**Background**

Our research group studies deliveries guided over 5G in a car assembly hall. We need a mobile robot with a bin conveyor that carries spare parts from a store to workstations. We will build it ourselves and change it often. It is a middle-priced research machine: cost matters, but less than easy alteration.

**Goals**

- Carry one plastic parts bin with 10 kg in it. The bin is 575 x 248 x 124 mm, its body below the rim is 238 mm wide, and it weighs 0.9 kg. Other bins down to 220 mm wide should fit without new parts.
- Drive along the aisle at 1 m/s, stop beside a station and hand the bin over sideways, within 10 s and without help.
- Never let a bin slide off between stations, even with the power off.
- Work 5 hours between charges and recharge unattended within 3 hours.
- Let us bolt our own instruments to the frame without machining it.

**Constraints**

- Thirty robots a year.
- The stations' lanes are 957 mm above the floor. They have no power or signals, but a small passive fitting may be added. The robot parks within 10 mm of its mark.
- In plan at most 1,100 mm across the aisle and 600 mm along it; at most 1,200 mm high with the bin aboard.
- At most 65 kg without the bin, so that three people can lift it.
- Dry indoor floor with lips up to 5 mm.
- 25.9 V nominal supply and 300 W of drive power, to suit our chargers and batteries.
- People share the aisle. The robot must detect them and stop from full speed within 0.8 m. Whatever moves the bin may press on a hand with no more than 80 N.
- An emergency stop must cut all motion but leave the computers running.

# The design

The lane height drives this design. A bin at 957 mm on a base under 600 mm deep makes a tall, narrow robot, and the lane must keep its height when 10 kg comes aboard. I budget 50 kg for the robot, but a tally of the pieces comes nearer 57 kg, so I size for 68 kg laden, with a centre of mass estimated at 516 mm.

**Holding the lane at 957 mm**

Two driven wheels and four casters let the robot turn on the spot. Rigid drive wheels with sprung casters would be simple, but the lane would sink and tilt with the load. I do the opposite: the casters are fixed under the inner plate, and each drive wheel hangs on a trailing arm with its own spring.

The spring gives 168 N at 44 mm from the pivot, and the wheel is at 84 mm. That is 88 N at the tyre, or about 120 N with the wheel's own weight. The pivot is 44 mm above the floor, so a tyre gains 44/84 = 0.52 of its pull as extra load. At a friction of 0.6 each tyre pulls 72/(1 - 0.314) = 105 N, 210 N for the pair. I estimate 140 N to lift the leading casters over a 5 mm lip, or 5.8 N m a wheel.

Accelerating 68 kg at 1 m/s² on 165 mm tyres takes 68 x 0.0825/2 = 2.8 N m a wheel. A direct-drive hub motor rated at 5 N m and 12 N m peak covers both cases. A geared motor would also do, but it would need length inboard, where the battery and driver sit. The axle is C45, 16 mm with a 9 mm bore for the leads and flats 14 mm apart in the clamp. With 200 N on the tyre, 45 mm from the clamp, the flatted section sees 9,000/332 = 27 MPa.

Spring-applied brakes of 3.2 N m give 2 x 3.2/0.0825 = 78 N, or 1.14 m/s². That tips the robot with 68 x 1.14 x 0.516 = 40 N m. The casters carry 667 - 240 = 427 N, and the leading pair touches the floor 130 mm ahead, which resists with 56 N m. Four acetal skids, 6 mm off the floor ahead and behind, catch it if a knock exceeds that.

**Getting the bin all the way off**

A driven belt lane is the obvious choice, but it loses grip just when the bin's weight passes to an unpowered station. Gravity rollers need a slope and a strong brake. I choose two plain aluminium rails and a pusher, which drives the bin until its tail has left.

The full bin weighs 107 N, and at a friction of 0.3 it slides at 32 N. A 12 x 20 ball screw under the lane moves the carriage 600 mm at 100 mm/s. A toothed belt would serve too, but it puts a pulley and tensioner at the crowded open end; the screw needs only a small floating bearing there. The stepper is limited to 0.15 N m, which is 47 N before losses and about 39 N at the bin.

The carriage can't reach the end of the lane, so two arms beside the rails push 88 mm ahead of its middle. At full stroke their faces stand 18 mm beyond the rails. The far arm would hit the gate, so it stops 68 mm short and pushes through a rod.

The gate must hold without power. A flap can be forced by the bin, and a solenoid can open at the wrong moment. I use a steel finger on an upright linear guide, so the bin's push acts across its travel. A spring lifts it 22 mm above the lane. A fixed ramp on the station presses its roller down 32 mm; 24 mm is enough to clear. A sensor must see the finger down before the pusher moves out.

Polyethylene strips on steel bars guide the sides, 260 mm apart, with a flare at the open end. The bars sit on 12 mm rods in clamps, so they slide in for a 220 mm bin.

**A frame that can change**

A welded frame would be stiffer, but every new instrument would mean drilling. Slotted 40 x 40 aluminium profile takes a nut anywhere. Two posts carry two long members, and these carry the lane. If the full bin's weight sits at the open end, 445 mm from the posts, each member sees 24 N m. Counting only the profile's four corner boxes (52 mm² each, 15 mm from the axis), that is 10 MPa. The bracket joints hold partly by friction, and they worry me more than the profile.

The base is three plates. The bottom one is 4 mm steel, which keeps weight low and takes M4 threads. The inner one is 5 mm aluminium. The deck is 10 mm aluminium, so that the posts' M8 screws have thread, and is pocketed to 3 mm in the middle.

**Thirty a year**

No moulds or dies pay at this volume. Plates and cabinet panels are laser-cut, which asks for flat blanks and simple bends. Profiles are sawn, and some are cross-drilled. Hubs are turned, with the magnet, bearing and cover seats in one chucking so that they run true. The carriage and bearing plates are milled. The base's covers are nylon powder prints, which allow forks, bosses and sensor seats in one piece. Motors, brakes, casters, linear guides, ball screw, control case and corner brackets are bought.

**Power, cables and access**

A 25.9 V, 20 Ah battery feeds the drives. Two relays in series cut wheels and pusher when a stop button or the bumper opens; logic stays up, and the computer with its 5G modem has its own power pack. Each motor's leads leave through its hollow axle. The sensor on the moving arm is wired through an energy chain, and its cable then joins the lane's others, which drop through the cabinet's roof.

I build upward: wheels and lower electronics on the bottom plate, then inner plate, covers, deck, tray and posts, cabinet, lower frame, pusher, lane, gate, guides and, last, the control case with the power pack on it. For service, the near cover comes off and the battery is lifted over the skirt and out between two pillars with 108 mm between them, after two thumb screws.

**Against the brief**

- Bin widths: met; a 220 mm bin needs each bar 14 mm further in, and its rods have 37 mm to spare. Payload and lane height: a rail sags 54 x 785³/(48 x 70,000 x 47,900) = 0.16 mm under its half of the full bin and its top stands at 957 mm. With that weight at the open end, the members' overhang adds 54 x 425³/(3 x 70,000 x 47,900) = 0.4 mm and the posts' bending up to 1.4 mm, so the step to the station and the frame's bracket joints are to be tested.
- Handover: 6 s, met by calculation; the pusher takes 6 s more to return. The bin ends 9 mm past the gate finger. Parking at both ends of the 10 mm tolerance is to be tested, with the full bin and at the stepper's limit.
- Retention without power: met by the sprung gate at the open end and the pusher's arms behind the bin. Unpowered, the ball screw can be driven back, but after 21 mm the nut's screws meet the support, and the lane runs on 282 mm behind the bin.
- Speed: 1 m/s, met; that is 116 rpm, at which 5 N m takes 61 W of a motor's 150 W. Stopping: 0.44 m on the brakes and 0.5 m on the drives, which leaves 0.3 s for the delay before they act; to be tested.
- 5 mm lips: to be tested. The skids clear them by only 1 mm, and must be shortened if they catch.
- Size: met. It is 935 mm across the aisle, about 975 with the motor's cable loop; 540 mm along it, about 550 with the camera's lead; 1,081 mm high.
- Mass: about 57 kg, expected to meet 65 kg; to be weighed.
- Supply and drive power: met, with two 150 W motors at 25.9 V.
- Endurance: 518 Wh over 5 hours allows a mean of 104 W, to be tested. Recharging, through two contact strips at the tail, takes 20/(10 - 2.5) = 2.7 h at full current; the taper at the end is to be tested, and if it adds more than 0.3 h the dock must supply more than 10 A.
- Hand force: 47 N at most in a steady push, met; the peak at first contact is to be tested.
- Emergency stop: met. With both buttons on the far side, anyone ahead of the robot would have to reach across the lane, so one faces ahead on a near guide post, by the open end, and the other is on a far post toward the motor.
- Added instruments: met by the slots.
- Volume: every process suits 30 a year. Price: not costed.
- Detecting people: missed. The scanner isn't safety-rated and sees one plane, 215 mm above the floor. The lane overhangs the base, so someone leaning in above that plane may not be seen. A safety-rated scanner that opens the drive relays itself must replace it, with a second at lane height; their fields, mounts and price have to be worked out. The model that follows has neither these scanners nor any ballast against tipping, and mustn't be released until both are settled.

Sideways stability is the other weak spot. With no bin aboard a push of 40 to 50 N at bin height can lift two casters. So could a jam, if the stepper were allowed 0.21 N m: the stalled pusher would apply 55 x 0.97 = 53 N m. With the bin aboard 427 x 0.146 = 62 N m resists, but once the station carries the bin, only (560 - 240) x 0.146 = 47 N m is left. The limit of 0.15 N m leaves 39 N at the bin, enough up to a friction of 0.36. Without losses it is 47 N, and 47 x 0.97 = 46 N m is barely under the 47 N m left, so I want to test the jam at this limit first.

Wheel wells take the middle of each side, so four more skids stand fore and aft of them. The bottom plate is narrow there, and a pillar beside each skid passes its load to the inner plate. The skids' flats reach 219 mm from the middle, against 146 mm for the casters, and land at 6 degrees of tilt at most. A centre of mass 516 mm up has then moved 54 mm, and 560 x (0.219 - 0.054) = 92 N m holds the empty robot: a steady push of about 90 N at bin height. A person who stumbles against it can push harder. The push that it must bear, and any ballast out of what the new scanners leave of the 8 kg to spare, have to be worked out and proved by a tilt test.

design.py (build123d, millimetres) builds the pieces and their assembly, and ends with product, the parts list, where each made piece names the folder of its shop programs. Its other words: bodies: what moves as one, the first standing still; joins: how the copies of a body hold; joints: a tree, each at 0 in the pose drawn; stops: copies that meet at the end of a range; couples: gears, screws, belts and cables; rolls: how it runs on the floor; springs: their two ends; order: each copy with the way it comes from, and how far; show: about six seconds of the product at work; along: threaded on before the wire is fixed; prop: only held or worked on; carries: the load of its use; yearly: how many are made in a year; spec: the ratings, loads, sizes and flows of such a product; drives: what moves each axis; tools: tool points with their payload; unit: two parts of one bought reducer or screw; harnesses: wires and cables with their ends, holds and runs, cut to length. Part 1 of 5:

FILE: design.py
"""5G bin carrier: a round differential-drive base, a frame of slotted profiles, and a lane with a ball-screw pusher."""

import math
from collections import defaultdict
from contextlib import contextmanager

from build123d import *


XP, YP, UP = Vector(1, 0, 0), Vector(0, 1, 0), Vector(0, 0, 1)
XM, YM, DOWN = -XP, -YP, -UP
SIDES = {"left": -1, "right": 1}
CHASSIS = Rotation(0, 0, 90)  # the robot drives toward its camera, across the lane; in the chassis x points to the tail and y along the axles
CLEAR = {3: 3.4, 4: 4.5, 5: 5.5, 6: 6.6, 8: 9}  # clearance holes, ISO 273
SINK = 2.24  # countersunk head over thread diameter, ISO 10642
THREAD_DEPTH = {3: 8, 4: 12, 5: 12, 6: 14, 8: 16}  # blind threads
PILOT = 2.3  # for 2.9 tapping screws in plastic
LEAD_IN = 0.5
EDGE_BREAK = 0.3  # on cut edges that a hand meets


def corners(dx, dy, centre=(0, 0)):
    return [(centre[0] + i * dx, centre[1] + j * dy) for i in (1, -1) for j in (1, -1)]


def span(size, middle=0):
    return middle - size / 2, middle + size / 2


def polar(r, *angles):
    return [(r * math.cos(math.radians(a)), r * math.sin(math.radians(a))) for a in angles]


def chassis(x, y, z):
    """A point or a direction of the chassis, in the robot's frame."""
    return Vector(-y, x, z)


def in_chassis(points):
    return [(y, -x) for x, y in points]


# Skin of the base
BASE_R, SHELL_WALL, SHELL_BOTTOM, SHELL_TOP, SHELL_TUCK = 265, 3, 62, 210, 4
SHELL_ARCS = {"Near shell": (196.5, 308), "Front shell": (-51.7, 62), "Far shell": (62.3, 183), "Service panel": (183.3, 195.6)}
SHELL_RIBS = {"Near shell": (209, 255, 305), "Front shell": (-49, 0, 55), "Far shell": (65, 125, 179), "Service panel": (186,)}
SHELL_LUGS = {"Near shell": (305,), "Front shell": (-49, 55), "Far shell": (65, 135), "Service panel": ()}  # off the line of travel, and open to a driver from above
SHELL_CORNER = 12
LUG_R, LUG_D, LUG_H, INSERT_D, INSERT_L = 244, 10, 8, 5, 8
FORK_REACH, FORK_T, FORK_PLAY = 8, 4, 0.5
SONAR_ANGLES, SONAR_Z, SONAR_PITCH, SONAR_D = (222, -42, 42, 138), 126, 25, 14
CAMERA_ANGLE, CAMERA_Z, CAMERA_EYES, CAMERA_LEAD_Z = 275, 100, ((-24, 13), (2, 10), (22, 18)), 130
CAMERA_SLOT, CAMERA_SLOT_AT = (18, 3), (20, 22)
SENSOR_SEAT, SONAR_EARS, CAMERA_EARS, SENSOR_H, SONAR_DEPTH = 252, 27, 42, 22, 12
HATCH_ANGLE, HATCH_Z, HATCH_W, HATCH_H = 191.5, 141, 22, 104
HATCH_SCREW_Z, TONGUE_SCREW_Z, HATCH_GRIP, HATCH_BACK = 179, (147, 115), 5, 7.5
PANEL_POST, PANEL_POST_FOOT, PANEL_POST_THREAD, PANEL_POST_FACE = (12, 20, 32), 3, 9, BASE_R - HATCH_BACK - SHELL_WALL
DOCK_ANGLE, CONTACT_Z, CONTACT_SIZE, CONTACT_PITCH, CONTACT_SEAT = 90, (134, 118), (70, 9, 5), 50, (244, 255)  # charging strips, sunk 10 behind the bumper
CONTACT_SLEEVE_D = 6  # the terminal is clamped through brass
SWITCH_Z, SWITCH_SEAT, SWITCH_CUTOUT = 88, 258, (28, 22)  # KCD4 rocker, sunk out of the charger's way
SKIRT_R, SKIRT_FOOT_R, SKIRT_Z, SKIRT_WALL, BUMPER_R, BUMPER_H = 257, 255, (22, 50, 64), 3, 270, 9
BUMPER_Z = SHELL_BOTTOM - 1.5 - BUMPER_H  # the shells slide off over it
SKIRT_LUG_R, SKIRT_LUGS, SKIRT_LUG_T, BUMPER_LEAD_ANGLE, TAB_T = 241, (8, 82), 6, 7, 4
DECK_R, DECK_Z, DECK_T = 228, 240, 10
DECK_UNDER = DECK_Z - DECK_T
RIM_R, RIM_T, RIM_ROUND = (212, 264), 10, 8
RIM_SCREWS = polar(220, *range(5, 360, 60))
LED_R, LED_GROOVE, LED_LEAD_ANGLE = 233, (6, 3), 112
RING_R, RING_T, RING_SLOPE, RING_EDGE, RING_SEAT, RING_SEAT_D = (228.5, 251), 8, 30, 1, 2.5, 8  # its top lies 2 under the posts' brackets
RING_SCREWS = polar(LUG_R, 0, 209, 270)

# Chassis
FLOOR_R, FLOOR_Z, FLOOR_T = 250, 30, 4
INNER_R, INNER_UNDER, INNER_T = 256, 150, 5
INNER_Z = INNER_UNDER + INNER_T
PILLAR_D, PILLAR_THREAD = 16, 14
LOWER_PILLARS = corners(212, 62) + corners(104, 188)  # the second four back up the skids beside the wheel wells
UPPER_PILLARS = corners(110, 165)  # in the robot's frame; a driver comes straight down on their screws, and the deck lifts off with all that it carries
DECK_POCKET, DECK_SKIN = (224, 270, 20), 3
CASTERS, CASTER_H, CASTER_WHEEL, CASTER_TRAIL, CASTER_HOLES, CASTER_WELL = corners(146, 146), 70, 50, 16, 19, 92
CASTER_SCREWS = [p for centre in CASTERS for p in corners(CASTER_HOLES, CASTER_HOLES, centre)]
# Four steel bolts clamp each caster and its column to the inner plate, and a stay ties the column's foot to the bottom plate: a knock of 2 kN at the wheel is 1.1 kN in a bolt
COLUMN_D, COLUMN_WALL, STAY_W, STAY_T, STAY_TIP, STAY_WEB, STAY_TOE = 48, 2, 60, 3, 26, -50, -70
COLUMN_L = INNER_UNDER - CASTER_H - STAY_T
STAY_SCREWS = [(x, STAY_TOE + 7) for x in (-23, 0, 23)]
# Anti-tip skids, ahead of and behind the casters: they land at 3 degrees of pitch, long before the skirt, and clear the foot of a 5% ramp.
# Four more, fore and aft of the wheel wells, land at 5 to 6 degrees of roll
SKIDS, SKID_D, SKID_GAP, SKID_RAMP = corners(232, 54) + corners(102, 214), 24, 6, (7, 4)
SKID_H = FLOOR_Z - FLOOR_T - SKID_GAP
BATTERY_X, BATTERY, GUARD_W, PAD_T = -108, (165, 100, 75), 56, 3
FOAM_SQUEEZE, BATTERY_PAD_T = 0.3, 5
GUARD_UNDER = BATTERY[2] + BATTERY_PAD_T * (1 - FOAM_SQUEEZE)
GUARD_FOOT, CLEAT, CLEAT_LIFT, BATTERY_POSTS = 100, (12, 78), 2.5, corners(78, BATTERY[1] / 2 + 4, (BATTERY_X, 0))
GUARD_SCREWS, CLEAT_SCREWS = corners(GUARD_FOOT, 16)[2:], corners(GUARD_FOOT, 33)[:2]
DRIVER_X, DRIVER, DRIVER_SCREWS = 50, (90, 136, 31), corners(28, 73)
# The scanner stands 90 behind the 10 high slit, which leaves it +-3.2 degrees ahead and +-1.5 at 88 degrees aside. Nuts on three studs set its height and level
SCANNER_X, SCANNER_R, SCANNER_SCREWS, SCANNER_SOCKET = -175, 38, corners(20, 20), (0, 40, 10)
STAND_Z, STAND_T, STAND_STUDS, STAND_EDGE = 185, 3, ((-20, 48), (-20, -48), (48, 0)), 8
SCANNER_STUDS = [(SCANNER_X + x, y) for x, y in STAND_STUDS]
NUT_M4 = (4, 7, 3.2)  # ISO 4032
BRACKET_T = 2
TRUNK_AT, CHARGE_AT, LOOM_AT, CABLE_HOLE = (54, 76), (-54, 76), (-178, -55), 24  # in the robot's frame
BOARD_T, BOARD_LIFT, BOARD_MARGIN = 1.6, 8, 4
BOARDS = {"Power board": (90, 180), "Base controller": (76, 104), "Lane board": (90, 76)}
BOARD_AT = {"Power board": (152, 0), "Base controller": (192, 0), "Lane board": (150, -52)}  # the first two lie behind the far shell
BOARD_PROPS = {"Power board": ((33, 17), (-10, 20))}  # more screws, between the heavy plugs
CHARGE_SOCKET, CHARGE_PEGS = (30, 42), (12.34, 6.025, 3)  # Mega-Fit header on the power board: its pegs' pitch, offset and hole

# Hub motors and their trailing arms
WHEEL_D, WHEEL_W, WHEEL_Y, BUMP = 165, 45, 195, 10
AXLE_Z = WHEEL_D / 2
HUB_D, HUB_BORE, HUB_ROOM, HUB_BOSS, MAGNET_SEAT = 135, 118, 16.5, 44, 13
COVER_SCREWS, COVER_SPIGOT = polar(63, *range(0, 360, 60)), 2
AXLE_D, AXLE_FLATS, AXLE_BORE, AXLE_END, AXLE_PORT, AXLE_PORT_D, STATOR_BORE = 16, 14, 9, -85, -9.2, 8, 18
BUNG_BORE, BUNG_L, BUNG_PRESS = 7, 8, 0.2  # the bung in the axle's mouth passes the motor's sleeved lead
CARRIER_W, CARRIER_Y, CAP, CAP_GAP = 40, 130, (46, 40, 10), 0.5
BEARING_PRESS, BEARING_SLIP, STATOR_PRESS, BUSH_PRESS, WAVE_GAP = 0.02, 0.01, 0.02, 0.04, 0.7  # the turning outer rings are tight (P7), the standing inner rings slide (g6)
ENCODER_RING, ENCODER_PEGS = (34, 48, 1.5), ((-4, 21), (4, 21))
BRAKE_D, BRAKE_BACK, BRAKE_DISC, BRAKE_SCREW_X, BRAKE_BOSS, BRAKE_FLATS = 71, AXLE_END + CARRIER_W, (-31, -28), (-30, 30), 28, 24
CAP_SCREWS = corners(16, 11)
PIVOT_X, PIVOT_Z, PIVOT_D, PIVOT_SLIP, SWING = -84, 44, 12, 0.02, 7  # the carrier swings so many degrees each way, for BUMP at the wheel
NOSE_R, CARRIER_UNDER, CARRIER_SEAT, CARRIER_TOP = 12.5, CAP_GAP - AXLE_FLATS / 2, 9.5, 25.5  # heights over the axle
BUSH_D, BUSH_L, BUSH_FLANGE, PIVOT_FLOAT = 16, 12, (22, 2), 0.2
PIVOT_POST_X, PIVOT_POST_T, PIVOT_SCREW_X, PIVOT_THREAD = (-12, 18), 12, 12, 22
PIVOT_L = CARRIER_W + 2 * (BUSH_FLANGE[1] + PIVOT_FLOAT + PIVOT_POST_T)
PIVOT_SCREWS = [(PIVOT_X + PIVOT_SCREW_X, y) for s in SIDES.values() for y in span(PIVOT_L - PIVOT_POST_T, s * CARRIER_Y)]
BUFFER_D, BUFFER_H, BUFFER_STUD, DROOP_X = 20, 30, 6, 40
# Under the brakes a tyre keeps 100 N, and needs a friction of 0.39
SPRING_X, SPRING_D, SPRING_WIRE, SPRING_FREE, SPRING_SPIGOT = -40, 24, 3, 75, (16, 8)
SPRING_L = INNER_UNDER - AXLE_Z - CARRIER_SEAT
WELL_L, WELL_Y, LINER_R, LINER_WALL, LINER_SCREW = 170, (WHEEL_Y - 26.5, WHEEL_Y + 30.5), 91, 1.5, (56, 157)

# Slotted profiles: 40 x 40 and 30 x 30, slot 8, core 6.8 for M8
P40, P30, SLOT, CORE, CORE_HOLE = 40, 30, 8.2, 12, 6.8
LIP = {P40: 4, P30: 2.2}
SEAT = {P40: 14.5, P30: 9.5}  # depth of a bolt's seat on the core
COUNTERBORE, WASHER_T = {6: 11, 8: 14}, 1.6
GUSSET, GUSSET_W, GUSSET_T = 40, 36, 5
POST_X, POST_Y, POST_L = 30, 170, 835
SLEEPER_X, SLEEPER_L, DECK_RAIL_X, DECK_RAIL_Y = 130, 250, (-255, 265), 110
TRAY_Z, TRAY_X, TRAY_W, TRAY_T = DECK_Z + 2 * P30, (-88, 165), 296, 3
TRAY_SCREWS, TRAY_PROPS = corners(78, DECK_RAIL_Y, (27, 0)), [(2, y) for y in span(TRAY_W - 12)]
BEARER_X, BEARER_L = 212, 270
MEMBER_X, MEMBER_Y, MEMBER_Z = (-420, 445), POST_Y - P40, 732
CROSS_X, CROSS_L, CROSS_Z = (-395, 390), 300, MEMBER_Z + P40
AXIS_FOOT = CROSS_Z + P40 / 2
RISER_L, RISER_THREAD = 125, 24
LANE_X, LANE_Y, LANE_BEVEL = (-415, 450), 45, 8
LANE_Z = AXIS_FOOT + RISER_L + P40
STUB_L, STUB_Z, SPACER_Z, SPACER_FLATS, SPACER_STUD = 80, 660, 420, 17, 10

# Side guides
GUIDE_POST_X, GUIDE_POST_L = (-322, 178), 213
LINK_Z, LINK, LINK_T, LINK_SLOT, LINK_SCREWS = 880, (32, 15, 180), 2, (14, 88), (20, 36)
BAR_X, BAR_Y, BAR_Z, BAR_H, BAR_T, STRIP_T, FLARE, FLARE_ANGLE = (-420, 245), 138, 1035, 25, 5, 8, 45, 10
STRIP_SCREW_X, FLARE_SCREW = (-226, 0), 25
ROD_D, ROD_L, CLAMP, CLAMP_ROD, CLAMP_SCREW = 12, 108, (22, 22, 42), 22, 7

# Screw axis and pusher
BED_X, BED, BED_GROOVE, BED_CHANNEL, BED_SCREW_Y = (-403, 410), (40, 20), (4, 6), (12, 11), 11
BED_Z = AXIS_FOOT + BED[1]
TRACK_SEAT = (15.15, 1)  # milled groove for the 15 rail, whose screws are tightened as the carriage is run along the ball screw
TRACK_Z = BED_Z - TRACK_SEAT[1]
DOWEL_D, DOWEL_L, LONG_DOWEL_L, DOWEL_HOLE = 3, 10, 24, 7
DIAMOND_LAND, DIAMOND_W, DIAMOND_PRESS = 0.8, 2.4, 0.03  # each end of the bed has a round pin and a diamond pin, which takes up the scatter of their pitch
SCREW_Z, SCREW_LEAD, STROKE, BACK_STROKE = 850, 20, 600, 15
TRACK_X, BLOCK_H, BLOCK_SEAT, BLOCK_HOLES = (-380, 320), 16, 21.5, corners(12.5, 12.5)  # MGN15 rail with an MGN15H block
TRACK_HOLES = [TRACK_X[0] + 10 + 40 * k for k in range(18)]
TRACK_SCREWS = TRACK_HOLES[:15:2] + TRACK_HOLES[-1:]
CARRIAGE_X, CARRIAGE_ENDS, CARRIAGE_H, CARRIAGE_BOLT_Y = 255, (-25, 45), 45, 12.5
NUT_D, NUT_L, NUT_SCREWS = 24, 24, polar(16, 60, 120, 240, 300)  # SFS1220 nut
END_PLATE_T, END_PLATE_TOP, SUPPORT_X, SUPPORT_T, BEARING_608 = 12, 16, 335, 20, (8, 22, 7)
BEARING_PINCH, BEARING_FLOAT, LOCK_NUT_T = 0.2, 1, 6.5  # the pair stands proud for its retainer, and the front bearing floats
SCREW_THREAD_X, SCREW_TAIL_D = (SUPPORT_X + SUPPORT_T + 1, SUPPORT_X + SUPPORT_T + 14), 6  # M8 x 1, and a tail that the nut passes
RETAINER_SCREWS = [(-14, -10), (14, -10), (-14, 10), (14, 10)]
MOTOR_W, MOTOR_L, MOTOR_PILOT, MOTOR_SCREWS, MOTOR_PLATE_T = 57, 56, 38.1, corners(23.57, 23.57), 10  # NEMA 23
SADDLE, YOKE_T, YOKE_X = (60, 40, 30), 8, (-25, 35)
YOKE_Z = TRACK_Z + BLOCK_H + CARRIAGE_H + SADDLE[2]
ARM_X, ARM_L, ARM_Y, ARM_SCREW_X = 167, 230, 95, (-10, 20)
FAR_ARM_X, PUSH_ROD_D, BIN_SENSOR_X, BIN_SENSOR_H = 235, 16, 315, 58  # the far arm stops short of the gate, and its rod passes over it
LIMIT_X, LIMIT_Z, LIMIT_PITCH = (CARRIAGE_X + BACK_STROKE + 9, CARRIAGE_X - STROKE - 9), 9, 10  # the flag's edge trips them 1 before the ends
FLAG_SCREW_Z, FLAG_PITCH, FLAG_DROP = 8, 10, 11
CHAIN, CHAIN_PITCH, CHAIN_FIXED_X, CHAIN_END_L, CHAIN_GRIP = (24, 15), 28, -70, 30, 9.5
CHAIN_MOVING_X, CHAIN_SPARE = CARRIAGE_X + YOKE_X[0], CHAIN_PITCH / 2

# Stop gate: a finger on an upright guide, which no push of the bin can open. x runs from the far riser's middle and y up from the lane
GATE_DROP, GATE_PLATE, GATE_PLATE_T, GATE_SCREW_Z = 40, (-123, -3), 10, (-113, -70)
GATE_TRACK_X, GATE_TRACK_L, GATE_BLOCK, GATE_BLOCK_Z, GATE_BUFFER_D = -6, 74, (27, 34.7, 13), -37, 10  # MGN12 rail with an MGN12C block
GATE_TRACK_Z = GATE_BLOCK_Z - GATE_DROP / 2
GATE_TRACK_SCREWS = [(GATE_TRACK_X, GATE_TRACK_Z + 25 * k) for k in (-1, 0, 1)]
GATE_BLOCK_SCREWS = corners(10, 7.5, (GATE_TRACK_X, GATE_BLOCK_Z))
GATE_BUFFERS = [(GATE_TRACK_X, GATE_TRACK_Z + s * (GATE_DROP + GATE_BLOCK[1] + GATE_BUFFER_D) / 2) for s in (1, -1)]
FINGER_X, FINGER_H, FINGER_SLOPE, FINGER_T = (-29, -21), 22, 6, 10
GATE_TAIL, GATE_ANCHOR, GATE_POST_L, GATE_SENSOR_AT = (14, -66), (14, -9), 9, (14.5, -110)
# Driving alongside, the roller runs under the station's 15 degree ramp, which presses it down 32 +-8; from 24 on the finger is under the lane.
# The ramp's edge lies at x = -437 +-10, and the station's own lane begins 8 further out
TRIGGER_Z, TRIGGER_D, TRIGGER_BORE, TRIGGER_L, TRIGGER_PLAY, TRIGGER_PRESSED = -22, 16, 8.1, 30, 0.5, 32
GATE_SPRING_D, GATE_SPRING_WIRE, GATE_SPRING_FREE = 10, 0.9, 41  # 7 N shut, 21 N fully down
GATE_HOOK = 2 + GATE_SPRING_WIRE / 2  # from the middle of a post to the wire that hooks round it
GATE_SPRING_L = GATE_ANCHOR[1] - GATE_TAIL[1] + 2 * GATE_HOOK

# Stop buttons on the guide posts: one faces ahead on the near side, by the open end, and one is on the far side, toward the motor
STOP_BOX, STOP_SCREW_X = (70, 40, 26), (-27, 27)
STOP_SEATS = ((Vector(GUIDE_POST_X[0], -POST_Y - P40 / 2, 840), YM), (Vector(GUIDE_POST_X[1] + P40 / 2, POST_Y, 885), XP))

# Cabinet
CAB_X, CAB_SEAM, CAB_W, CAB_Z, CAB_H, CAB_T, CAB_FLANGE = (-82, 252), 85, 220, 350, 338, 1.5, 20
CAB_RIVET_X, CAB_RIVET_EDGE, FRONT_RIVET_Z = (-60, 68, 102, 230), 12, (30, 169, 308)
RIVET_HOLE = 3.3  # leaves 3.15 after powder coating
CAB_LIP, GASKET_T, LID_DEPTH, LATCH_Z, LATCH_RIVET_X, KEEPER_RIVET = 12, 4, 30, (60, 278), (222, 236), (13, 6)
FOOT_Y, FOOT_D = 82, 25
FOOT_H = CAB_Z - TRAY_Z - P40
BUTTON_X, BUTTON_Z, BUTTON_HOLE, BUTTON_DEPTH = {"Reset button": 170, "Release button": 120}, 250, 22.3, 42  # IEC 60947-5-1
LINK_IN_AT, ROOF_HOLES = (-40, -70), ((205, 62), (-50, 10))
STEPPER_DRIVER_AT, STEPPER_DRIVER_EARS, STEPPER_DRIVER_H = (132, 62), 56, 33

# Control case, power pack and bin
CASE_X, CASE, CASE_SPLIT, CASE_WALL = -190, (200, 300, 182), 140, 3
CASE_SCREWS, CASE_TRAY = corners(35, DECK_RAIL_Y, (-10, 0)), (156, 250)
CASE_LATCH_Y, ENTRY_AT, ENTRY_D = 92, (56, 110), 32
ENTRY_CABLES = {"Base CAN": 4, "Pack": 5, "Camera": 3.2, "Scanner": 3.2, "Lane CAN": 4.4}
ENTRY_HOLES = dict(zip(ENTRY_CABLES, polar(8, *range(90, 450, 72))))
SEAL_D, SEAL_Z, SEAL_SQUEEZE, GLAND_FLATS, GLAND_NUT_T = 25, (-22, -10), 0.2, 36, 4  # the gland's cap, inside the case, squeezes its seal on each cable
COMPUTER_AT, COMPUTER, COMPUTER_SCREWS = (0, 10), (130, 150), corners(60, 70)
FAN, FAN_AT, FAN_SEAT, FAN_SCREWS, FAN_PILOT, LID_HOOK_Y = (60, 15), (-25, 48), (136, 143), corners(25, 25), 3.8, 60
PACK_X, PACK = -170, (130, 195, 116)
BIN_X, BIN, BIN_FRONT_H, BIN_BAND = -119.5, (575, 248, 124), 102, 24

# Sockets of the bought units; a plug's length, width and depth are its maker's
PLUGS = {"XT60": (15.5, 8.2, 8), "MR30 3": (11.7, 5.5, 6), "JST PH 2": (5.8, 4.5, 4.5), "JST PH 4": (9.8, 4.5, 4.5), "JST PH 5": (11.8, 4.5, 4.5), "JST XH 3": (9.8, 5.7, 5), "JST XH 4": (12.3, 5.7, 5),
         "JST PH 10": (21.8, 4.5, 4.5), "JST VH 2": (7.9, 8.5, 7), "pluggable 3.81 6": (23.6, 11, 6), "pluggable 3.81 5": (19.8, 11, 6), "pluggable 5.08 2": (10.2, 15, 8), "pluggable 5.08 4": (20.3, 15, 8)}
SOCKETS = {  # height of the mouths, the way of the rows, and each socket's plug and place
    "Battery": (BATTERY[2] + 1, YP, {"output": ("XT60", 62, 38)}),
    "Wheel driver": (DRIVER[2], YP, {"supply": ("XT60", 32, -22), "CAN": ("JST PH 5", 32, 56), "left phases": ("MR30 3", -36, -42), "right phases": ("MR30 3", -36, 42),
                                     "left signals": ("JST PH 10", -18, -42), "right signals": ("JST PH 10", -18, 42)}),
    "Stepper driver": (STEPPER_DRIVER_H, XP, {"supply": ("pluggable 5.08 2", 36, -22), "control": ("pluggable 3.81 5", -10, -22), "motor": ("pluggable 5.08 4", 30, 15),
                                              "encoder": ("pluggable 3.81 6", -10, 15)}),
    "Computer": (14, XP, {"supply": ("JST VH 2", -40, -52), "camera": ("JST PH 4", -18, -52), "base": ("JST XH 3", 2, -52), "scanner": ("JST PH 4", 22, -52), "lane": ("JST XH 4", 42, -52),
                          "fan": ("JST PH 2", -45, 58)}),
}


# ---------------------------------------------------------------- features

def at(point, z=UP, x=None):
    """A place whose z axis points along z."""
    z = Vector(z)
    return Location(Plane(point, x_dir=x if x is not None else YP if abs(z.X) > 0.99 else XP if abs(z.X) < 0.01 else UP, z_dir=z))


def block(xs, ys, zs, mode=Mode.ADD):
    with Locations((min(xs), min(ys), min(zs))):
        Box(abs(xs[1] - xs[0]), abs(ys[1] - ys[0]), abs(zs[1] - zs[0]), align=Align.MIN, mode=mode)


def level(points, z):
    return [(x, y, z) for x, y in points]


def pegs(d, length, way, *points, mode=Mode.ADD):
    with Locations(*[at(p, way) for p in points]):
        Cylinder(d / 2, length, align=(Align.CENTER, Align.CENTER, Align.MIN), mode=mode)


def holes(d, depth, way, *points):
    pegs(d, depth, way, *points, mode=Mode.SUBTRACT)


def countersinks(thread, depth, way, *points):
    holes(CLEAR[thread], depth, way, *points)
    with Locations(*[at(p, way) for p in points]):
        Cone(SINK * thread / 2, thread / 2, (SINK - 1) * thread / 2, align=(Align.CENTER, Align.CENTER, Align.MIN), mode=Mode.SUBTRACT)


def socket_mouth(plug, where):
    length, width, depth = PLUGS[plug]
    with Locations(where):
        block(span(length + 0.3), span(width + 0.3), (0, -depth), Mode.SUBTRACT)
        block(span(length - 3), span(1), (-1, -depth))  # contacts


def socket_mouths(unit):
    z, row, sockets = SOCKETS[unit]
    for plug, x, y in sockets.values():
        socket_mouth(plug, at((x, y, z), UP, row))


def outline(points, plane=Plane.XY):
    """A sketch through corners (u, v) or (u, v, radius)."""
    with BuildSketch(plane, mode=Mode.PRIVATE) as sketch:
        Polygon(*[p[:2] for p in points], align=None)
        for u, v, r in (p for p in points if len(p) == 3):
            fillet(sketch.vertices().sort_by_distance((u, v, 0))[0], r)
    return sketch.sketch


def rounded(w, h, r, plane=Plane.XY, centre=(0, 0)):
    with BuildSketch(plane, mode=Mode.PRIVATE) as sketch:
        with Locations(centre):
            RectangleRounded(w, h, r)
    return sketch.sketch


def folded(points, t, plane=Plane.XY, r=None):
    """The section of a sheet bent along its middle line, with an inside radius of r, or of one thickness."""
    with BuildSketch(plane, mode=Mode.PRIVATE) as sketch:
        with BuildLine():
            FilletPolyline(*points, radius=(r or t) + t / 2)
        trace(line_width=t)
    return sketch.sketch


def make_turned(profile):
    with BuildPart() as part:
        revolve(outline(profile, Plane.XZ), Axis.Z)
    return part.part


def make_sleeve(bore, d, length):
    with BuildPart() as part:
        pegs(d, length, UP, (0, 0, 0))
        holes(bore, length, UP, (0, 0, 0))
    return part.part


def hexagon(flats, z):
    with BuildSketch(Plane.XY.offset(z), mode=Mode.PRIVATE) as sketch:
        RegularPolygon(flats / 2, 6, major_radius=False)
    return sketch.sketch


# ---------------------------------------------------------------- standard parts

def make_screw(standard, d, length):
    key = {2: 1.5, 2.9: 2, 3: 2.5, 4: 3, 4.8: 3, 5: 4, 6: 5, 8: 6}[d]
    shank = [(0, -length), (0.39 * d, -length), (d / 2, 0.11 * d - length)]
    if standard == "ISO4762":
        r, top = {2: 1.9, 3: 2.75, 4: 3.5, 5: 4.25, 6: 5, 8: 6.5}[d], d
        head = [(d / 2, 0), (r, 0), (r, 0.9 * d), (0.9 * r, top)]
    elif standard == "ISO10642":
        top, key = 0, 0.8 * key
        head = [(d / 2, (1 - SINK) * d / 2), (SINK * d / 2, 0)]
    else:
        r, top, key = {2.9: 2.75, 3: 2.85, 4: 3.8, 4.8: 4.75, 5: 4.75, 6: 5.25, 8: 7}[d], (0.83 if standard == "TAPPING" else 0.55) * d, 0.8 * key
        head = [(d / 2, 0), (r, 0), (r, 0.25 * top), (0.55 * r, top, 0.2 * d)]
    with BuildPart() as part:
        revolve(outline([*shank, *head, (0, top)], Plane.XZ), Axis.Z)
        extrude(hexagon(key, top), -0.4 * d, mode=Mode.SUBTRACT)
    return part.part


def make_thumb_screw(d, collar, height):
    """DIN 464, 6 long."""
    return make_turned([(0, -6), (d / 2, -6, 0.4), (d / 2, 0), (d, 0), (d, collar), (2 * d, collar, 0.5), (2 * d, height, 0.5), (0, height)])


def make_set_screw():
    with BuildPart() as part:
        revolve(shaft([(4, -6, 0)]), Axis.Z)
        extrude(hexagon(2, 0), -2.3, mode=Mode.SUBTRACT)
    return part.part


def make_hexagon_screw(d, flats, head, length):
    with BuildPart() as part:
        extrude(hexagon(flats, 0), head)
        revolve(shaft([(d, -length, head / 2)]), Axis.Z)
    return part.part


def make_nut(d, flats, height):
    with BuildPart() as part:
        extrude(hexagon(flats, 0), height)
        holes(d, height, UP, (0, 0, 0))
    return part.part


def make_hex_spacer(d, flats, length, stud):
    with BuildPart() as part:
        extrude(hexagon(flats, 0), length)
        pegs(d, stud, DOWN, (0, 0, 0))
        holes(d, 2 * d, DOWN, (0, 0, length))
    return part.part


def make_dowel(length):
    return make_turned([(0, 0), *stepped((DOWEL_D, 0, length)), (0, length)])


def make_diamond_pin():
    """Its shank is tight, so that it can't turn; its head bears only on two lands, toward +y and -y."""
    with BuildPart() as part:
        add(make_dowel(DOWEL_L))
        pegs(DOWEL_D + DIAMOND_PRESS, DOWEL_L / 2 - LEAD_IN, UP, (0, 0, LEAD_IN))
        for s in (1, -1):
            relief = [(DIAMOND_LAND / 2, DOWEL_D / 2), (DIAMOND_W / 2, 0), (DIAMOND_LAND / 2, -DOWEL_D / 2), (DOWEL_D, -DOWEL_D / 2), (DOWEL_D, DOWEL_D / 2)]
            extrude(outline([(s * x, s * y) for x, y in relief], Plane.XY.offset(DOWEL_L / 2)), DOWEL_L / 2, dir=UP, mode=Mode.SUBTRACT)
    return part.part


def make_rivet():
    return make_turned([(0, -4.8), (1.4, -4.8, 1), (2.6, -3), (1.5, -3), (1.5, 0), (2.6, 0), (1.4, 1.8, 1), (0, 1.8)])


def make_bearing_ring(bore, d, width, outer):
    race = bore + 0.32 * (d - bore)
    return make_sleeve(race + 0.1, d, width) if outer else make_sleeve(bore, race, width)


def make_slot_nut(size, d):
    """Nut for slot 8, whose sprung ball keeps it where it is put; z = 0 is the profile's face, and the slot runs along x."""
    length, width, t = (20 if d == 8 else 14), (16 if size == P40 else 14), (5 if size == P40 else 3.8)
    with BuildPart() as part:
        block(span(length), span(width), (-LIP[size], -LIP[size] - t))
        block(span(length), span(SLOT - 0.4), (-1, -LIP[size]))
        holes(d, 10, DOWN, (0, 0, 0))
        floor = (CORE - size) / 2
        with Locations((length / 2 - 1.9, 0, 0)):
            add(make_turned([(0, floor), (1.5, floor, 1.2), (1.5, -LIP[size]), (0, -LIP[size])]))
    return part.part


def make_gusset():
    with BuildPart() as part:
        extrude(outline([(0, 0), (GUSSET, 0), (GUSSET, GUSSET_T), (GUSSET_T, GUSSET), (0, GUSSET)], Plane.XZ), GUSSET_W / 2, both=True)
        block((GUSSET_T, GUSSET), span(GUSSET_W - 6), (GUSSET_T, GUSSET), Mode.SUBTRACT)
        holes(CLEAR[8], GUSSET_T, UP, (GUSSET / 2, 0, 0))
        holes(CLEAR[8], GUSSET_T, XP, (0, 0, GUSSET / 2))
    return part.part


def make_grommet(grip):
    r = CABLE_HOLE / 2
    return make_turned([(r - 2, -grip - 2, 0.9), (r + 2, -grip - 2, 0.9), (r + 2, -grip), (r, -grip), (r, 0), (r + 2, 0), (r + 2, 2, 0.9), (r - 2, 2, 0.9)])


def make_tie_mount():
    with BuildPart() as part:
        block(span(19), span(19), (0, 1.5))
        block(span(9), span(9), (0, 5))
        block(span(5), span(9), (1.5, 3.5), Mode.SUBTRACT)
    return part.part


# ---------------------------------------------------------------- chassis

def board_screws(name, centre=(0, 0)):
    props = [(centre[0] + x, centre[1] + y) for x, y in BOARD_PROPS.get(name, ())]
    return corners(BOARDS[name][0] / 2 - BOARD_MARGIN, BOARDS[name][1] / 2 - BOARD_MARGIN, centre) + props


def make_board(name):
    with BuildPart() as part:
        block(span(BOARDS[name][0]), span(BOARDS[name][1]), (0, BOARD_T))
        holes(3.2, BOARD_T, UP, *level(board_screws(name), 0))
    return part.part


def make_power_board():
    (x, y), (pitch, offset, d) = CHARGE_SOCKET, CHARGE_PEGS
    with BuildPart() as part:
        add(make_board("Power board"))
        holes(d, BOARD_T, UP, *[(u, y + offset, 0) for u in span(pitch, x)])
    return part.part


def make_base_controller():
    return make_board("Base controller")


def make_lane_board():
    return make_board("Lane board")


SKIRT_SCREWS = polar(SKIRT_LUG_R, *[a + 90 * k for k in range(4) for a in SKIRT_LUGS])
STAY_FEET = [(x + u, y + v * math.copysign(1, y)) for x, y in CASTERS for u, v in STAY_SCREWS]
DROOP_STOPS, BUMP_STOPS, SPRING_TOPS = ([(x, s * CARRIER_Y) for s in SIDES.values()] for x in (DROOP_X, 0, SPRING_X))
FLOOR_TAPS = {3: board_screws("Power board", BOARD_AT["Power board"]),
              4: [*SKIRT_SCREWS, *BATTERY_POSTS, *corners(*LINER_SCREW), *[(x + BATTERY_X, y) for x, y in GUARD_SCREWS + CLEAT_SCREWS], *[(x + DRIVER_X, y) for x, y in DRIVER_SCREWS], *STAY_FEET],
              5: DROOP_STOPS}
SHELL_SCREWS = polar(LUG_R, *[a for lugs in SHELL_LUGS.values() for a in lugs])
PANEL_POST_AT, PANEL_POST_SCREW = (polar(PANEL_POST_FACE - PANEL_POST[1] / 2 - inward, HATCH_ANGLE)[0] for inward in (0, PANEL_POST_FOOT))
INNER_TAPS = {3: board_screws("Base controller", BOARD_AT["Base controller"]), 4: SCANNER_STUDS, 5: BUMP_STOPS + SPRING_TOPS}
DECK_TAPS = {4: RIM_SCREWS, 5: TRAY_PROPS, 6: corners(SLEEPER_X, DECK_RAIL_Y), 8: [*corners(P40, POST_Y, (POST_X, 0)), (POST_X, POST_Y + P40), (POST_X, -POST_Y - P40)]}


def make_bottom_plate():
    with BuildPart() as part:
        pegs(2 * FLOOR_R, FLOOR_T, UP, (0, 0, 0))
        for s in SIDES.values():
            extrude(rounded(WELL_L, WELL_Y[1] - WELL_Y[0], 5, centre=(0, s * sum(WELL_Y) / 2)), FLOOR_T, mode=Mode.SUBTRACT)
            extrude(rounded(CAP[0] + 6, CAP[1] + 20, 5, centre=(0, s * CARRIER_Y)), FLOOR_T, mode=Mode.SUBTRACT)  # cap, axle and wheel come out downward
            extrude(rounded(BRAKE_D + 5, 44, 5, centre=(0, s * WELL_Y[0])), FLOOR_T, mode=Mode.SUBTRACT)
        holes(CASTER_WELL, FLOOR_T, UP, *level(CASTERS, 0))
        for x, y in CASTERS:
            with Locations(at((x, y, 0), UP, (x, y, 0))):
                block((0, CASTER_WELL), span(CASTER_WELL), (0, FLOOR_T), Mode.SUBTRACT)
        holes(CLEAR[6], FLOOR_T, UP, *level(LOWER_PILLARS + SKIDS, 0))
        countersinks(5, FLOOR_T, UP, *level(PIVOT_SCREWS, 0))
        for d, points in FLOOR_TAPS.items():
            holes(d, FLOOR_T, UP, *level(points, 0))
    return part.part


def make_inner_plate():
    with BuildPart() as part:
        pegs(2 * INNER_R, INNER_T, UP, (0, 0, 0))
        for s in SIDES.values():
            extrude(rounded(WELL_L, WELL_Y[1] - WELL_Y[0] + 8, 5, centre=(0, s * sum(WELL_Y) / 2)), INNER_T, mode=Mode.SUBTRACT)
            extrude(rounded(114, 50, 15, centre=(-8, s * 80)), INNER_T, mode=Mode.SUBTRACT)  # hand holes over the driver's plugs
        holes(22, INNER_T, UP, *level(in_chassis(polar(INNER_R - 6, *SONAR_ANGLES)), 0))  # ways for the sensors' leads
        holes(CABLE_HOLE, INNER_T, UP, *level(in_chassis([TRUNK_AT, CHARGE_AT]), 0))
        with Locations(CHASSIS.inverse() * facing(HATCH_ANGLE, INNER_R, 0).location):
            block((-12, 42), (0, INNER_T), span(15), Mode.SUBTRACT)  # way for the near shell's tongue
        holes(CLEAR[6], INNER_T, UP, *level(LOWER_PILLARS + in_chassis(UPPER_PILLARS), 0))
        holes(CLEAR[5], INNER_T, UP, *level(PIVOT_SCREWS + CASTER_SCREWS, 0))
        holes(CLEAR[4], INNER_T, UP, *level(in_chassis([PANEL_POST_SCREW]), 0))
        for d, points in INNER_TAPS.items():
            holes(d, INNER_T, UP, *level(points, 0))
    return part.part


def make_deck(pocketed=True):
    with BuildPart() as part:
        pegs(2 * DECK_R, DECK_T, UP, (0, 0, 0))
        if pocketed:
            extrude(rounded(*DECK_POCKET), DECK_T - DECK_SKIN, mode=Mode.SUBTRACT)  # nothing stands on its middle
        holes(CABLE_HOLE, DECK_T, UP, *level([TRUNK_AT, CHARGE_AT, LOOM_AT], 0))
        countersinks(6, DECK_T, DOWN, *level(UPPER_PILLARS, DECK_T))
        for d, points in DECK_TAPS.items():
            holes(d, DECK_T, UP, *level(points, 0))
    return part.part


def make_pillar(d, length):
    with BuildPart() as part:
        pegs(d, length, UP, (0, 0, 0))
        chamfer(part.edges().filter_by(GeomType.CIRCLE), LEAD_IN)
        holes(6, PILLAR_THREAD, UP, (0, 0, 0))
        holes(6, PILLAR_THREAD, DOWN, (0, 0, length))
    return part.part


def make_lower_pillar():
    return make_pillar(PILLAR_D, INNER_UNDER - FLOOR_Z)


def make_upper_pillar():
    return make_pillar(PILLAR_D, DECK_UNDER - INNER_Z)


def make_pivot_post():
    height, bore = INNER_UNDER - FLOOR_Z, PIVOT_Z - FLOOR_Z
    with BuildPart() as part:
        block(PIVOT_POST_X, span(PIVOT_POST_T), (0, height))
        holes(PIVOT_D, PIVOT_POST_T, YP, (0, -PIVOT_POST_T / 2, bore))
        holes(4, -PIVOT_POST_X[0], XM, (0, 0, bore))  # the pin's set screw
        holes(5, PIVOT_THREAD, UP, (PIVOT_SCREW_X, 0, 0))
        holes(5, PIVOT_THREAD, DOWN, (PIVOT_SCREW_X, 0, height))
    return part.part


def make_pivot_pin():
    with BuildPart() as part:
        revolve(shaft([(PIVOT_D - PIVOT_SLIP, 0, PIVOT_L)]), Axis.Z)
    return part.part


def make_spring_spigot():
    d, height = SPRING_SPIGOT
    with BuildPart() as part:
        revolve(shaft([(d, 0, height)]), Axis.Z)
        holes(CLEAR[5], height, UP, (0, 0, 0))
    return part.part


def make_caster_column():
    return make_sleeve(COLUMN_D - 2 * COLUMN_WALL, COLUMN_D, COLUMN_L)


def make_caster_stay():
    """A Z from the bottom plate to the top of the caster, whose swivel axis is z."""
    top = CASTER_H - FLOOR_Z
    line = [(STAY_TOE, STAY_T / 2), (STAY_WEB, STAY_T / 2), (STAY_WEB, top + STAY_T / 2), (STAY_TIP, top + STAY_T / 2)]
    with BuildPart() as part:
        extrude(folded(line, STAY_T, Plane.YZ), STAY_W / 2, both=True)
        ends = part.edges().filter_by(Axis.Z).group_by(Axis.Y)
        fillet(ends[0] + ends[-1], 3)
        holes(CLEAR[5], STAY_T, UP, *level(corners(CASTER_HOLES, CASTER_HOLES), top))
        holes(CLEAR[4], STAY_T, UP, *level(STAY_SCREWS, 0))
    return part.part


SKID_PROFILE = [(SKID_D / 2 - SKID_RAMP[0], 0), (SKID_D / 2, SKID_RAMP[1])]


def make_skid():
    with BuildPart() as part:
        revolve(outline([(0, 0), *SKID_PROFILE, *stepped((SKID_D, 0, SKID_H))[2:], (0, SKID_H)], Plane.XZ), Axis.Z)
        holes(6, THREAD_DEPTH[6], DOWN, (0, 0, SKID_H))
    return part.part


def make_panel_post():
    width, depth, height = PANEL_POST
    with BuildPart() as part:
        block(span(width), span(depth), (0, height))
        holes(4, PANEL_POST_THREAD, UP, (0, PANEL_POST_FOOT, 0))
        holes(4, THREAD_DEPTH[4], YP, (0, -depth / 2, HATCH_SCREW_Z - INNER_Z))
    return part.part


def hat(half, height, reach):
    """A top-hat strap: half its inside width, its height, and how far its feet reach from the middle."""
    x, low, high = half + BRACKET_T / 2, BRACKET_T / 2, height - BRACKET_T / 2
    return folded([(-reach, low), (-x, low), (-x, high), (x, high), (x, low), (reach, low)], BRACKET_T, Plane.XZ)


def make_battery_guard():
    with BuildPart() as part:
        extrude(hat(BATTERY[0] / 2 + 0.5, GUARD_UNDER + BRACKET_T, GUARD_FOOT + 8), GUARD_W / 2, both=True)
        holes(CLEAR[4], BRACKET_T, UP, *level(GUARD_SCREWS, 0))
    return part.part


def make_guard_cleat():
    """The guard's inner foot slides out from under it, so that two thumb screws free the battery."""
    with BuildPart() as part:
        extrude(rounded(*CLEAT, 3, centre=(GUARD_FOOT, 0)), BRACKET_T)
        holes(CLEAR[4], BRACKET_T, UP, *level(CLEAT_SCREWS, 0))
    return part.part


def make_scanner_stand():
    """Its slots are open toward the tail: with the nuts run down 7, stand and scanner slide out from under the deck."""
    (ear, wide), _, (tail, _) = STAND_STUDS
    waist, slot, mouth, back = SCANNER_SCREWS[0][1] + STAND_EDGE, CLEAR[4] / 2, ear + STAND_EDGE, tail + STAND_EDGE
    half = [(ear - STAND_EDGE, wide + STAND_EDGE, 3), (mouth, wide + STAND_EDGE, 3), (mouth, wide + slot, 1), (ear - slot, wide + slot, 2), (ear - slot, wide - slot, 2), (mouth, wide - slot, 1),
            (mouth, waist, 3), (back, waist, 15), (back, slot, 1), (tail - slot, slot, 2)]
    with BuildPart() as part:
        extrude(outline(half + [(x, -y, r) for x, y, r in half[::-1]]), STAND_T, dir=UP)
        holes(CLEAR[3], STAND_T, UP, *level(SCANNER_SCREWS, 0))
    return part.part


def make_pad(length, width, t):
    with BuildPart() as part:
        extrude(rounded(length, width, 3), t)
    return part.part


def make_battery_pad():
    return make_pad(BATTERY[0] - 15, GUARD_W, BATTERY_PAD_T)


def make_battery():
    with BuildPart() as part:
        block(span(BATTERY[0]), span(BATTERY[1]), (0, BATTERY[2]))
        fillet(part.edges().filter_by(Axis.X), 6)
        z, _, sockets = SOCKETS["Battery"]
        _, x, y = sockets["output"]
        block(span(12, x), span(20, y), (z - 7, z))
        socket_mouths("Battery")
    return part.part


def make_wheel_driver():
    with BuildPart() as part:
        block(span(DRIVER[0]), span(DRIVER[1]), (0, DRIVER[2]))
        block(span(DRIVER[0] - 20), span(DRIVER[1] + 20), (0, TAB_T))
        holes(CLEAR[4], TAB_T, UP, *level(DRIVER_SCREWS, 0))
        for k in range(5):
            block(span(3, 6 * k - 6), span(DRIVER[1]), (DRIVER[2] - 6, DRIVER[2]), Mode.SUBTRACT)  # cooling ribs
        socket_mouths("Wheel driver")
    return part.part


def make_scanner():
    with BuildPart() as part:
        revolve(outline([(0, 0), (SCANNER_R, 0), (SCANNER_R, 20, 2), (35, 20), (35, 41, 4), (0, 41)], Plane.XZ), Axis.Z)
        holes(3, 6, UP, *level(SCANNER_SCREWS, 0))
        with Locations(at(SCANNER_SOCKET, YP)):
            block(span(16), span(10), (0, -8))
        socket_mouth("JST PH 4", at(SCANNER_SOCKET, YP))
    return part.part


def make_caster_plate():
    with BuildPart() as part:
        extrude(rounded(50, 50, 5, Plane.XY.offset(CASTER_H)), -2.5)
        pegs(34, 8, DOWN, (0, 0, CASTER_H))
        pegs(10, 16, DOWN, (0, 0, CASTER_H))
        holes(CLEAR[5], 2.5, DOWN, *level(corners(CASTER_HOLES, CASTER_HOLES), CASTER_H))
    return part.part


def make_caster_fork():
    crown, axle = CASTER_H - 8, CASTER_WHEEL / 2
    with BuildPart() as part:
        pegs(34, 10, DOWN, (0, 0, crown))
        extrude(outline([(14, crown - 9), (-16, crown - 9), (-CASTER_TRAIL - 12, axle - 9, 7), (-CASTER_TRAIL + 8, axle - 9, 7)], Plane.XZ), 4.5, both=True)
        holes(10.1, 8.1, DOWN, (0, 0, crown))
        holes(8.1, 10, YP, (-CASTER_TRAIL, -5, axle))
    return part.part


def make_caster_wheel():
    r = CASTER_WHEEL / 2
    return make_turned([(0, -14), (r, -14, 2), (r, -4.7, 2), (4, -4.7), (4, 4.7), (r, 4.7, 2), (r, 14, 2), (0, 14)])


# ---------------------------------------------------------------- hub motor and carrier; z runs outward along the axle

def stepped(*steps):
    """The outline (r, z) of a shaft from steps (d, from, to); every outer corner has a lead-in."""
    points = []
    for k, (d, z0, z1) in enumerate(steps):
        for z, inward, other in ((z0, 1, steps[k - 1][0] if k else 0), (z1, -1, steps[k + 1][0] if k + 1 < len(steps) else 0)):
            edge = min(LEAD_IN, (d - other) / 4)
            points += [(d / 2 - edge, z), (d / 2, z + inward * edge)][::inward] if d > other else [(d / 2, z)]
    return points


INNER_BEARING_Z = COVER_SPIGOT - HUB_ROOM
AXLE_STEPS = ((AXLE_D, AXLE_END, -WHEEL_W / 2), (17 - BEARING_SLIP, -WHEEL_W / 2, INNER_BEARING_Z), (20, INNER_BEARING_Z, -4),
              (STATOR_BORE + STATOR_PRESS, -4, 13), (17, 13, HUB_ROOM - WAVE_GAP), (12 - BEARING_SLIP, HUB_ROOM - WAVE_GAP, HUB_ROOM + 8))
HUB_STEPS = ((HUB_D, -HUB_ROOM, WHEEL_W / 2), (HUB_BOSS, WHEEL_W / 2, 28))
HUB_BORES = ((HUB_BORE, MAGNET_SEAT), (110, HUB_ROOM), (28 - BEARING_PRESS, HUB_ROOM + 8), (22, HUB_ROOM + 9))  # diameter and floor; 28 seats a 6001
COVER_MOUTH = INNER_BEARING_Z + ENCODER_RING[2]

COVER_STEPS = ((BRAKE_BOSS, BRAKE_DISC[0] - 1, -24), (HUB_BOSS, -24, -WHEEL_W / 2 + 1), (HUB_D, -WHEEL_W / 2 + 1, -HUB_ROOM), (HUB_BORE - 0.06, -HUB_ROOM, INNER_BEARING_Z),
               (ENCODER_RING[0] - 0.06, INNER_BEARING_Z, COVER_MOUTH))
COVER_BORES = ((30 - BEARING_PRESS, INNER_BEARING_Z - 7), (25, INNER_BEARING_Z - 8), (18, COVER_STEPS[0][1]))  # 30 seats a 6903


def lead_in(d, way, *points):
    with Locations(*[at(p, way) for p in points]):
        Cone(d / 2 + LEAD_IN, d / 2, LEAD_IN, align=(Align.CENTER, Align.CENTER, Align.MIN), mode=Mode.SUBTRACT)


def shaft(steps):
    return outline([(0, steps[0][1]), *stepped(*steps), (0, steps[-1][2])], Plane.XZ)


def stepped_bore(mouth, way, bores):
    for d, floor in bores:
        holes(d, abs(floor - mouth), way, (0, 0, mouth))
        lead_in(d, way, (0, 0, mouth))
        mouth = floor


def make_axle():
    with BuildPart() as part:
        revolve(shaft(AXLE_STEPS), Axis.Z)
        for s in (1, -1):
            block(span(AXLE_D), (s * AXLE_FLATS / 2, s * AXLE_D), (AXLE_END, AXLE_END + CARRIER_W), Mode.SUBTRACT)
        holes(AXLE_BORE, AXLE_PORT + 4 - AXLE_END, UP, (0, 0, AXLE_END))
        holes(AXLE_PORT_D, 12, XP, (0, 0, AXLE_PORT))  # the wires' way to the stator
    return part.part


def make_hub():
    with BuildPart() as part:
        revolve(shaft(HUB_STEPS), Axis.Z)
        stepped_bore(-HUB_ROOM, UP, HUB_BORES[:-1])
        holes(*HUB_BORES[-1], UP, (0, 0, 0))  # relief for the inner ring
        holes(4, THREAD_DEPTH[4], UP, *level(COVER_SCREWS, -HUB_ROOM))
    return part.part


def make_hub_cover():
    with BuildPart() as part:
        revolve(shaft(COVER_STEPS), Axis.Z)
        stepped_bore(COVER_MOUTH, DOWN, COVER_BORES[:-1])
        holes(COVER_BORES[-1][0], -COVER_BORES[-1][1], DOWN, (0, 0, 0))
        for s in (1, -1):
            block(span(BRAKE_BOSS), (s * BRAKE_FLATS / 2, s * BRAKE_BOSS), (COVER_STEPS[0][1], COVER_STEPS[0][2] - 1), Mode.SUBTRACT)  # flats that drive the brake's disc
        holes(CLEAR[4], 6, DOWN, *level(COVER_SCREWS, -HUB_ROOM))
    return part.part


def make_stator():
    with BuildPart() as part:
        revolve(outline([(STATOR_BORE / 2, -4), (15, -4), (15, 1), (30, 1), (30, -8), (36, -8), (36, 12), (30, 12), (30, 5), (15, 5), (15, 12), (STATOR_BORE / 2, 12)], Plane.XZ), Axis.Z)
        with Locations((0, 0, 2)):
            with PolarLocations(43, 27):
                Box(16, 4, 20)  # teeth
                Box(12, 7.6, 26)  # coils
            with PolarLocations(51.3, 27):
                Box(2, 9.6, 20)  # pole shoes
        block(span(36), (-48, -36), (-12.5, -10))  # board of the three Hall sensors
        holes(2.05, 4, UP, *level(ENCODER_PEGS, 1))
    return part.part


def make_magnet_ring():
    with BuildPart() as part:
        pegs(HUB_BORE - 0.1, 22, DOWN, (0, 0, MAGNET_SEAT))
        holes(111, 22, DOWN, (0, 0, MAGNET_SEAT))
        with Locations((0, 0, 2)), PolarLocations(54.5, 30):
            Box(3, 10, 20)
    return part.part


def make_tyre():
    r, w = WHEEL_D / 2, WHEEL_W / 2
    tread = [p for z in (-9, 0, 9) for p in ((r, z - 1), (r - 2, z - 1), (r - 2, z + 1), (r, z + 1))]
    return make_turned([(HUB_D / 2 + 0.05, -w), (r, -w, 9), *tread, (r, w, 9), (HUB_D / 2 + 0.05, w)])


def make_read_head():
    with BuildPart() as part:
        block(span(14), (17, 25), (-12.3, 1))
        pegs(2, 3, UP, *level(ENCODER_PEGS, 1))
    return part.part


def make_brake():
    """Magnet body, armature and pressure plate, as they stand when released."""
    (low, high), r, bore = BRAKE_DISC, BRAKE_D / 2, BRAKE_BOSS / 2 + 2
    with BuildPart() as part:
        revolve(outline([(AXLE_D / 2 + 0.03, BRAKE_BACK), (r, BRAKE_BACK), (r, low - 0.2), (bore, low - 0.2), (bore, low - 3), (AXLE_D / 2 + 0.03, low - 3)], Plane.XZ), Axis.Z)
        pegs(5, high - low + 2, UP, *level(polar(r - 3, 90, 210, 330), low - 1))
        revolve(outline([(bore, high + 0.2), (r, high + 0.2), (r, high + 2), (bore, high + 2)], Plane.XZ), Axis.Z)
        holes(4, 8, UP, *[(x, 0, BRAKE_BACK) for x in BRAKE_SCREW_X])
    return part.part


def make_brake_disc():
    low, high = BRAKE_DISC
    with BuildPart() as part:
        pegs(56, high - low, UP, (0, 0, low))
        with BuildSketch(Plane.XY.offset(low)):
            Circle(BRAKE_BOSS / 2 + 0.03)
            Rectangle(BRAKE_D, BRAKE_FLATS + 0.06, mode=Mode.INTERSECT)
        extrude(amount=high - low, mode=Mode.SUBTRACT)
    return part.part


PIVOT_AT = Vector(PIVOT_X, PIVOT_Z - AXLE_Z, 0)
CARRIER_TAPS = [(x, CARRIER_UNDER, z + CARRIER_W / 2) for x, z in CAP_SCREWS]


def make_axle_carrier(slotted=True):
    """A trailing arm with the axle on z; from its nose it rises at 45 degrees to the spring's seat, and its hump and tail meet the buffers."""
    upper, lower = (PIVOT_AT + p for p in polar(NOSE_R, 135, -45))
    knee = lambda start, y: (start.X + y - start.Y, y)
    side = [(upper.X, upper.Y), (lower.X, lower.Y), (*knee(lower, CARRIER_UNDER), 15), (DROOP_X + 8, CARRIER_UNDER), (DROOP_X + 8, 5, 3), (20, CARRIER_TOP, 3),
            (-6, CARRIER_TOP, 3), (-22, CARRIER_SEAT, 9), knee(upper, CARRIER_SEAT)]
    with BuildPart() as part:
        extrude(outline(side), CARRIER_W, dir=UP)
        pegs(2 * NOSE_R, CARRIER_W, UP, PIVOT_AT)
        holes(BUSH_D, CARRIER_W, UP, PIVOT_AT)
        lead_in(BUSH_D, UP, PIVOT_AT)
        lead_in(BUSH_D, DOWN, PIVOT_AT + UP * CARRIER_W)
        if slotted:
            block(span(AXLE_D + 0.1), (CARRIER_UNDER, AXLE_FLATS / 2), (0, CARRIER_W), Mode.SUBTRACT)
        holes(6, THREAD_DEPTH[6], YP, *CARRIER_TAPS)
        holes(5, THREAD_DEPTH[5] - 2, YM, (SPRING_X, CARRIER_SEAT, CARRIER_W / 2))
        holes(CLEAR[4], CARRIER_W, UP, *[(x, 0, 0) for x in BRAKE_SCREW_X])
    return part.part


def make_pivot_bush():
    (flange, t), bore, r = BUSH_FLANGE, PIVOT_D / 2 + 0.03, (BUSH_D + BUSH_PRESS) / 2
    return make_turned([(bore, -BUSH_L), (r, -BUSH_L), (r, 0), (flange / 2, 0), (flange / 2, t), (bore, t)])


def make_carrier_buffer():
    return make_turned([(0, -BUFFER_STUD), (2.5, -BUFFER_STUD), (2.5, 0), (BUFFER_D / 2, 0), (BUFFER_D / 2, BUFFER_H, 1), (0, BUFFER_H)])


def make_axle_cap():
    with BuildPart() as part:
        block(span(CAP[0]), span(CAP[1]), (0, CAP[2]))
        holes(CLEAR[6], CAP[2], UP, *level(CAP_SCREWS, 0))
    return part.part


def make_wheel_spring():
    return make_sleeve(SPRING_D - 2 * SPRING_WIRE, SPRING_D, SPRING_L)


def make_wheel_liner():
    centre = AXLE_Z + BUMP - FLOOR_Z
    with BuildPart() as part:
        block(span(2 * LINER_SCREW[0] + 14), (LINER_SCREW[1] - 6, WELL_Y[0]), (0, TAB_T))
        for wall, mode in ((LINER_WALL, Mode.ADD), (0, Mode.SUBTRACT)):
            with BuildSketch(Plane.XZ.offset(-WELL_Y[1] - wall)):
                with Locations((0, centre)):
                    Circle(LINER_R + wall)
                    Rectangle(2 * (LINER_R + wall), centre, align=(Align.CENTER, Align.MAX))
                Rectangle(3 * LINER_R, LINER_R, align=(Align.CENTER, Align.MAX), mode=Mode.SUBTRACT)
            extrude(amount=WELL_Y[1] - WELL_Y[0] + 2 * wall, mode=mode)
        block(span(BRAKE_D + 15), (0, WELL_Y[0] + 4), (0, centre + BRAKE_D / 2 + 2), Mode.SUBTRACT)
        holes(CLEAR[4], TAB_T, UP, (*LINER_SCREW, 0), (-LINER_SCREW[0], LINER_SCREW[1], 0))
    return part.part


# ---------------------------------------------------------------- skin of the base

def facing(angle, r, z):
    """A plane on the shell: x along its girth, y up, z outward."""
    out = Vector(*polar(1, angle)[0], 0)
    return Plane(out * r + UP * z, x_dir=UP.cross(out), z_dir=out)


def shell_turn(name):
    """Each shell is built about the diagonal of its own frame, and turned to its place by this angle."""
    first, last = SHELL_ARCS[name]
    return (min(first, HATCH_ANGLE) + last) / 2 - 45


def sensor_seat(plane, eyes, ears):
    pad = extrude(rounded(2 * ears + 10, 24, 4, plane), BASE_R - SENSOR_SEAT, mode=Mode.PRIVATE)
    add(pad & Cylinder(BASE_R - 1, 2 * SHELL_TOP, mode=Mode.PRIVATE))
    for x, d in eyes:
        holes(d + 0.6, 20, plane.z_dir, plane.from_local_coords((x, 0, 0)))
    holes(PILOT, 7.5, plane.z_dir, *[plane.from_local_coords((x, 0, 0)) for x in (ears, -ears)])


RIM_UNDER = DECK_UNDER - RIM_T
SONAR_EYES = ((-SONAR_PITCH / 2, SONAR_D), (SONAR_PITCH / 2, SONAR_D))
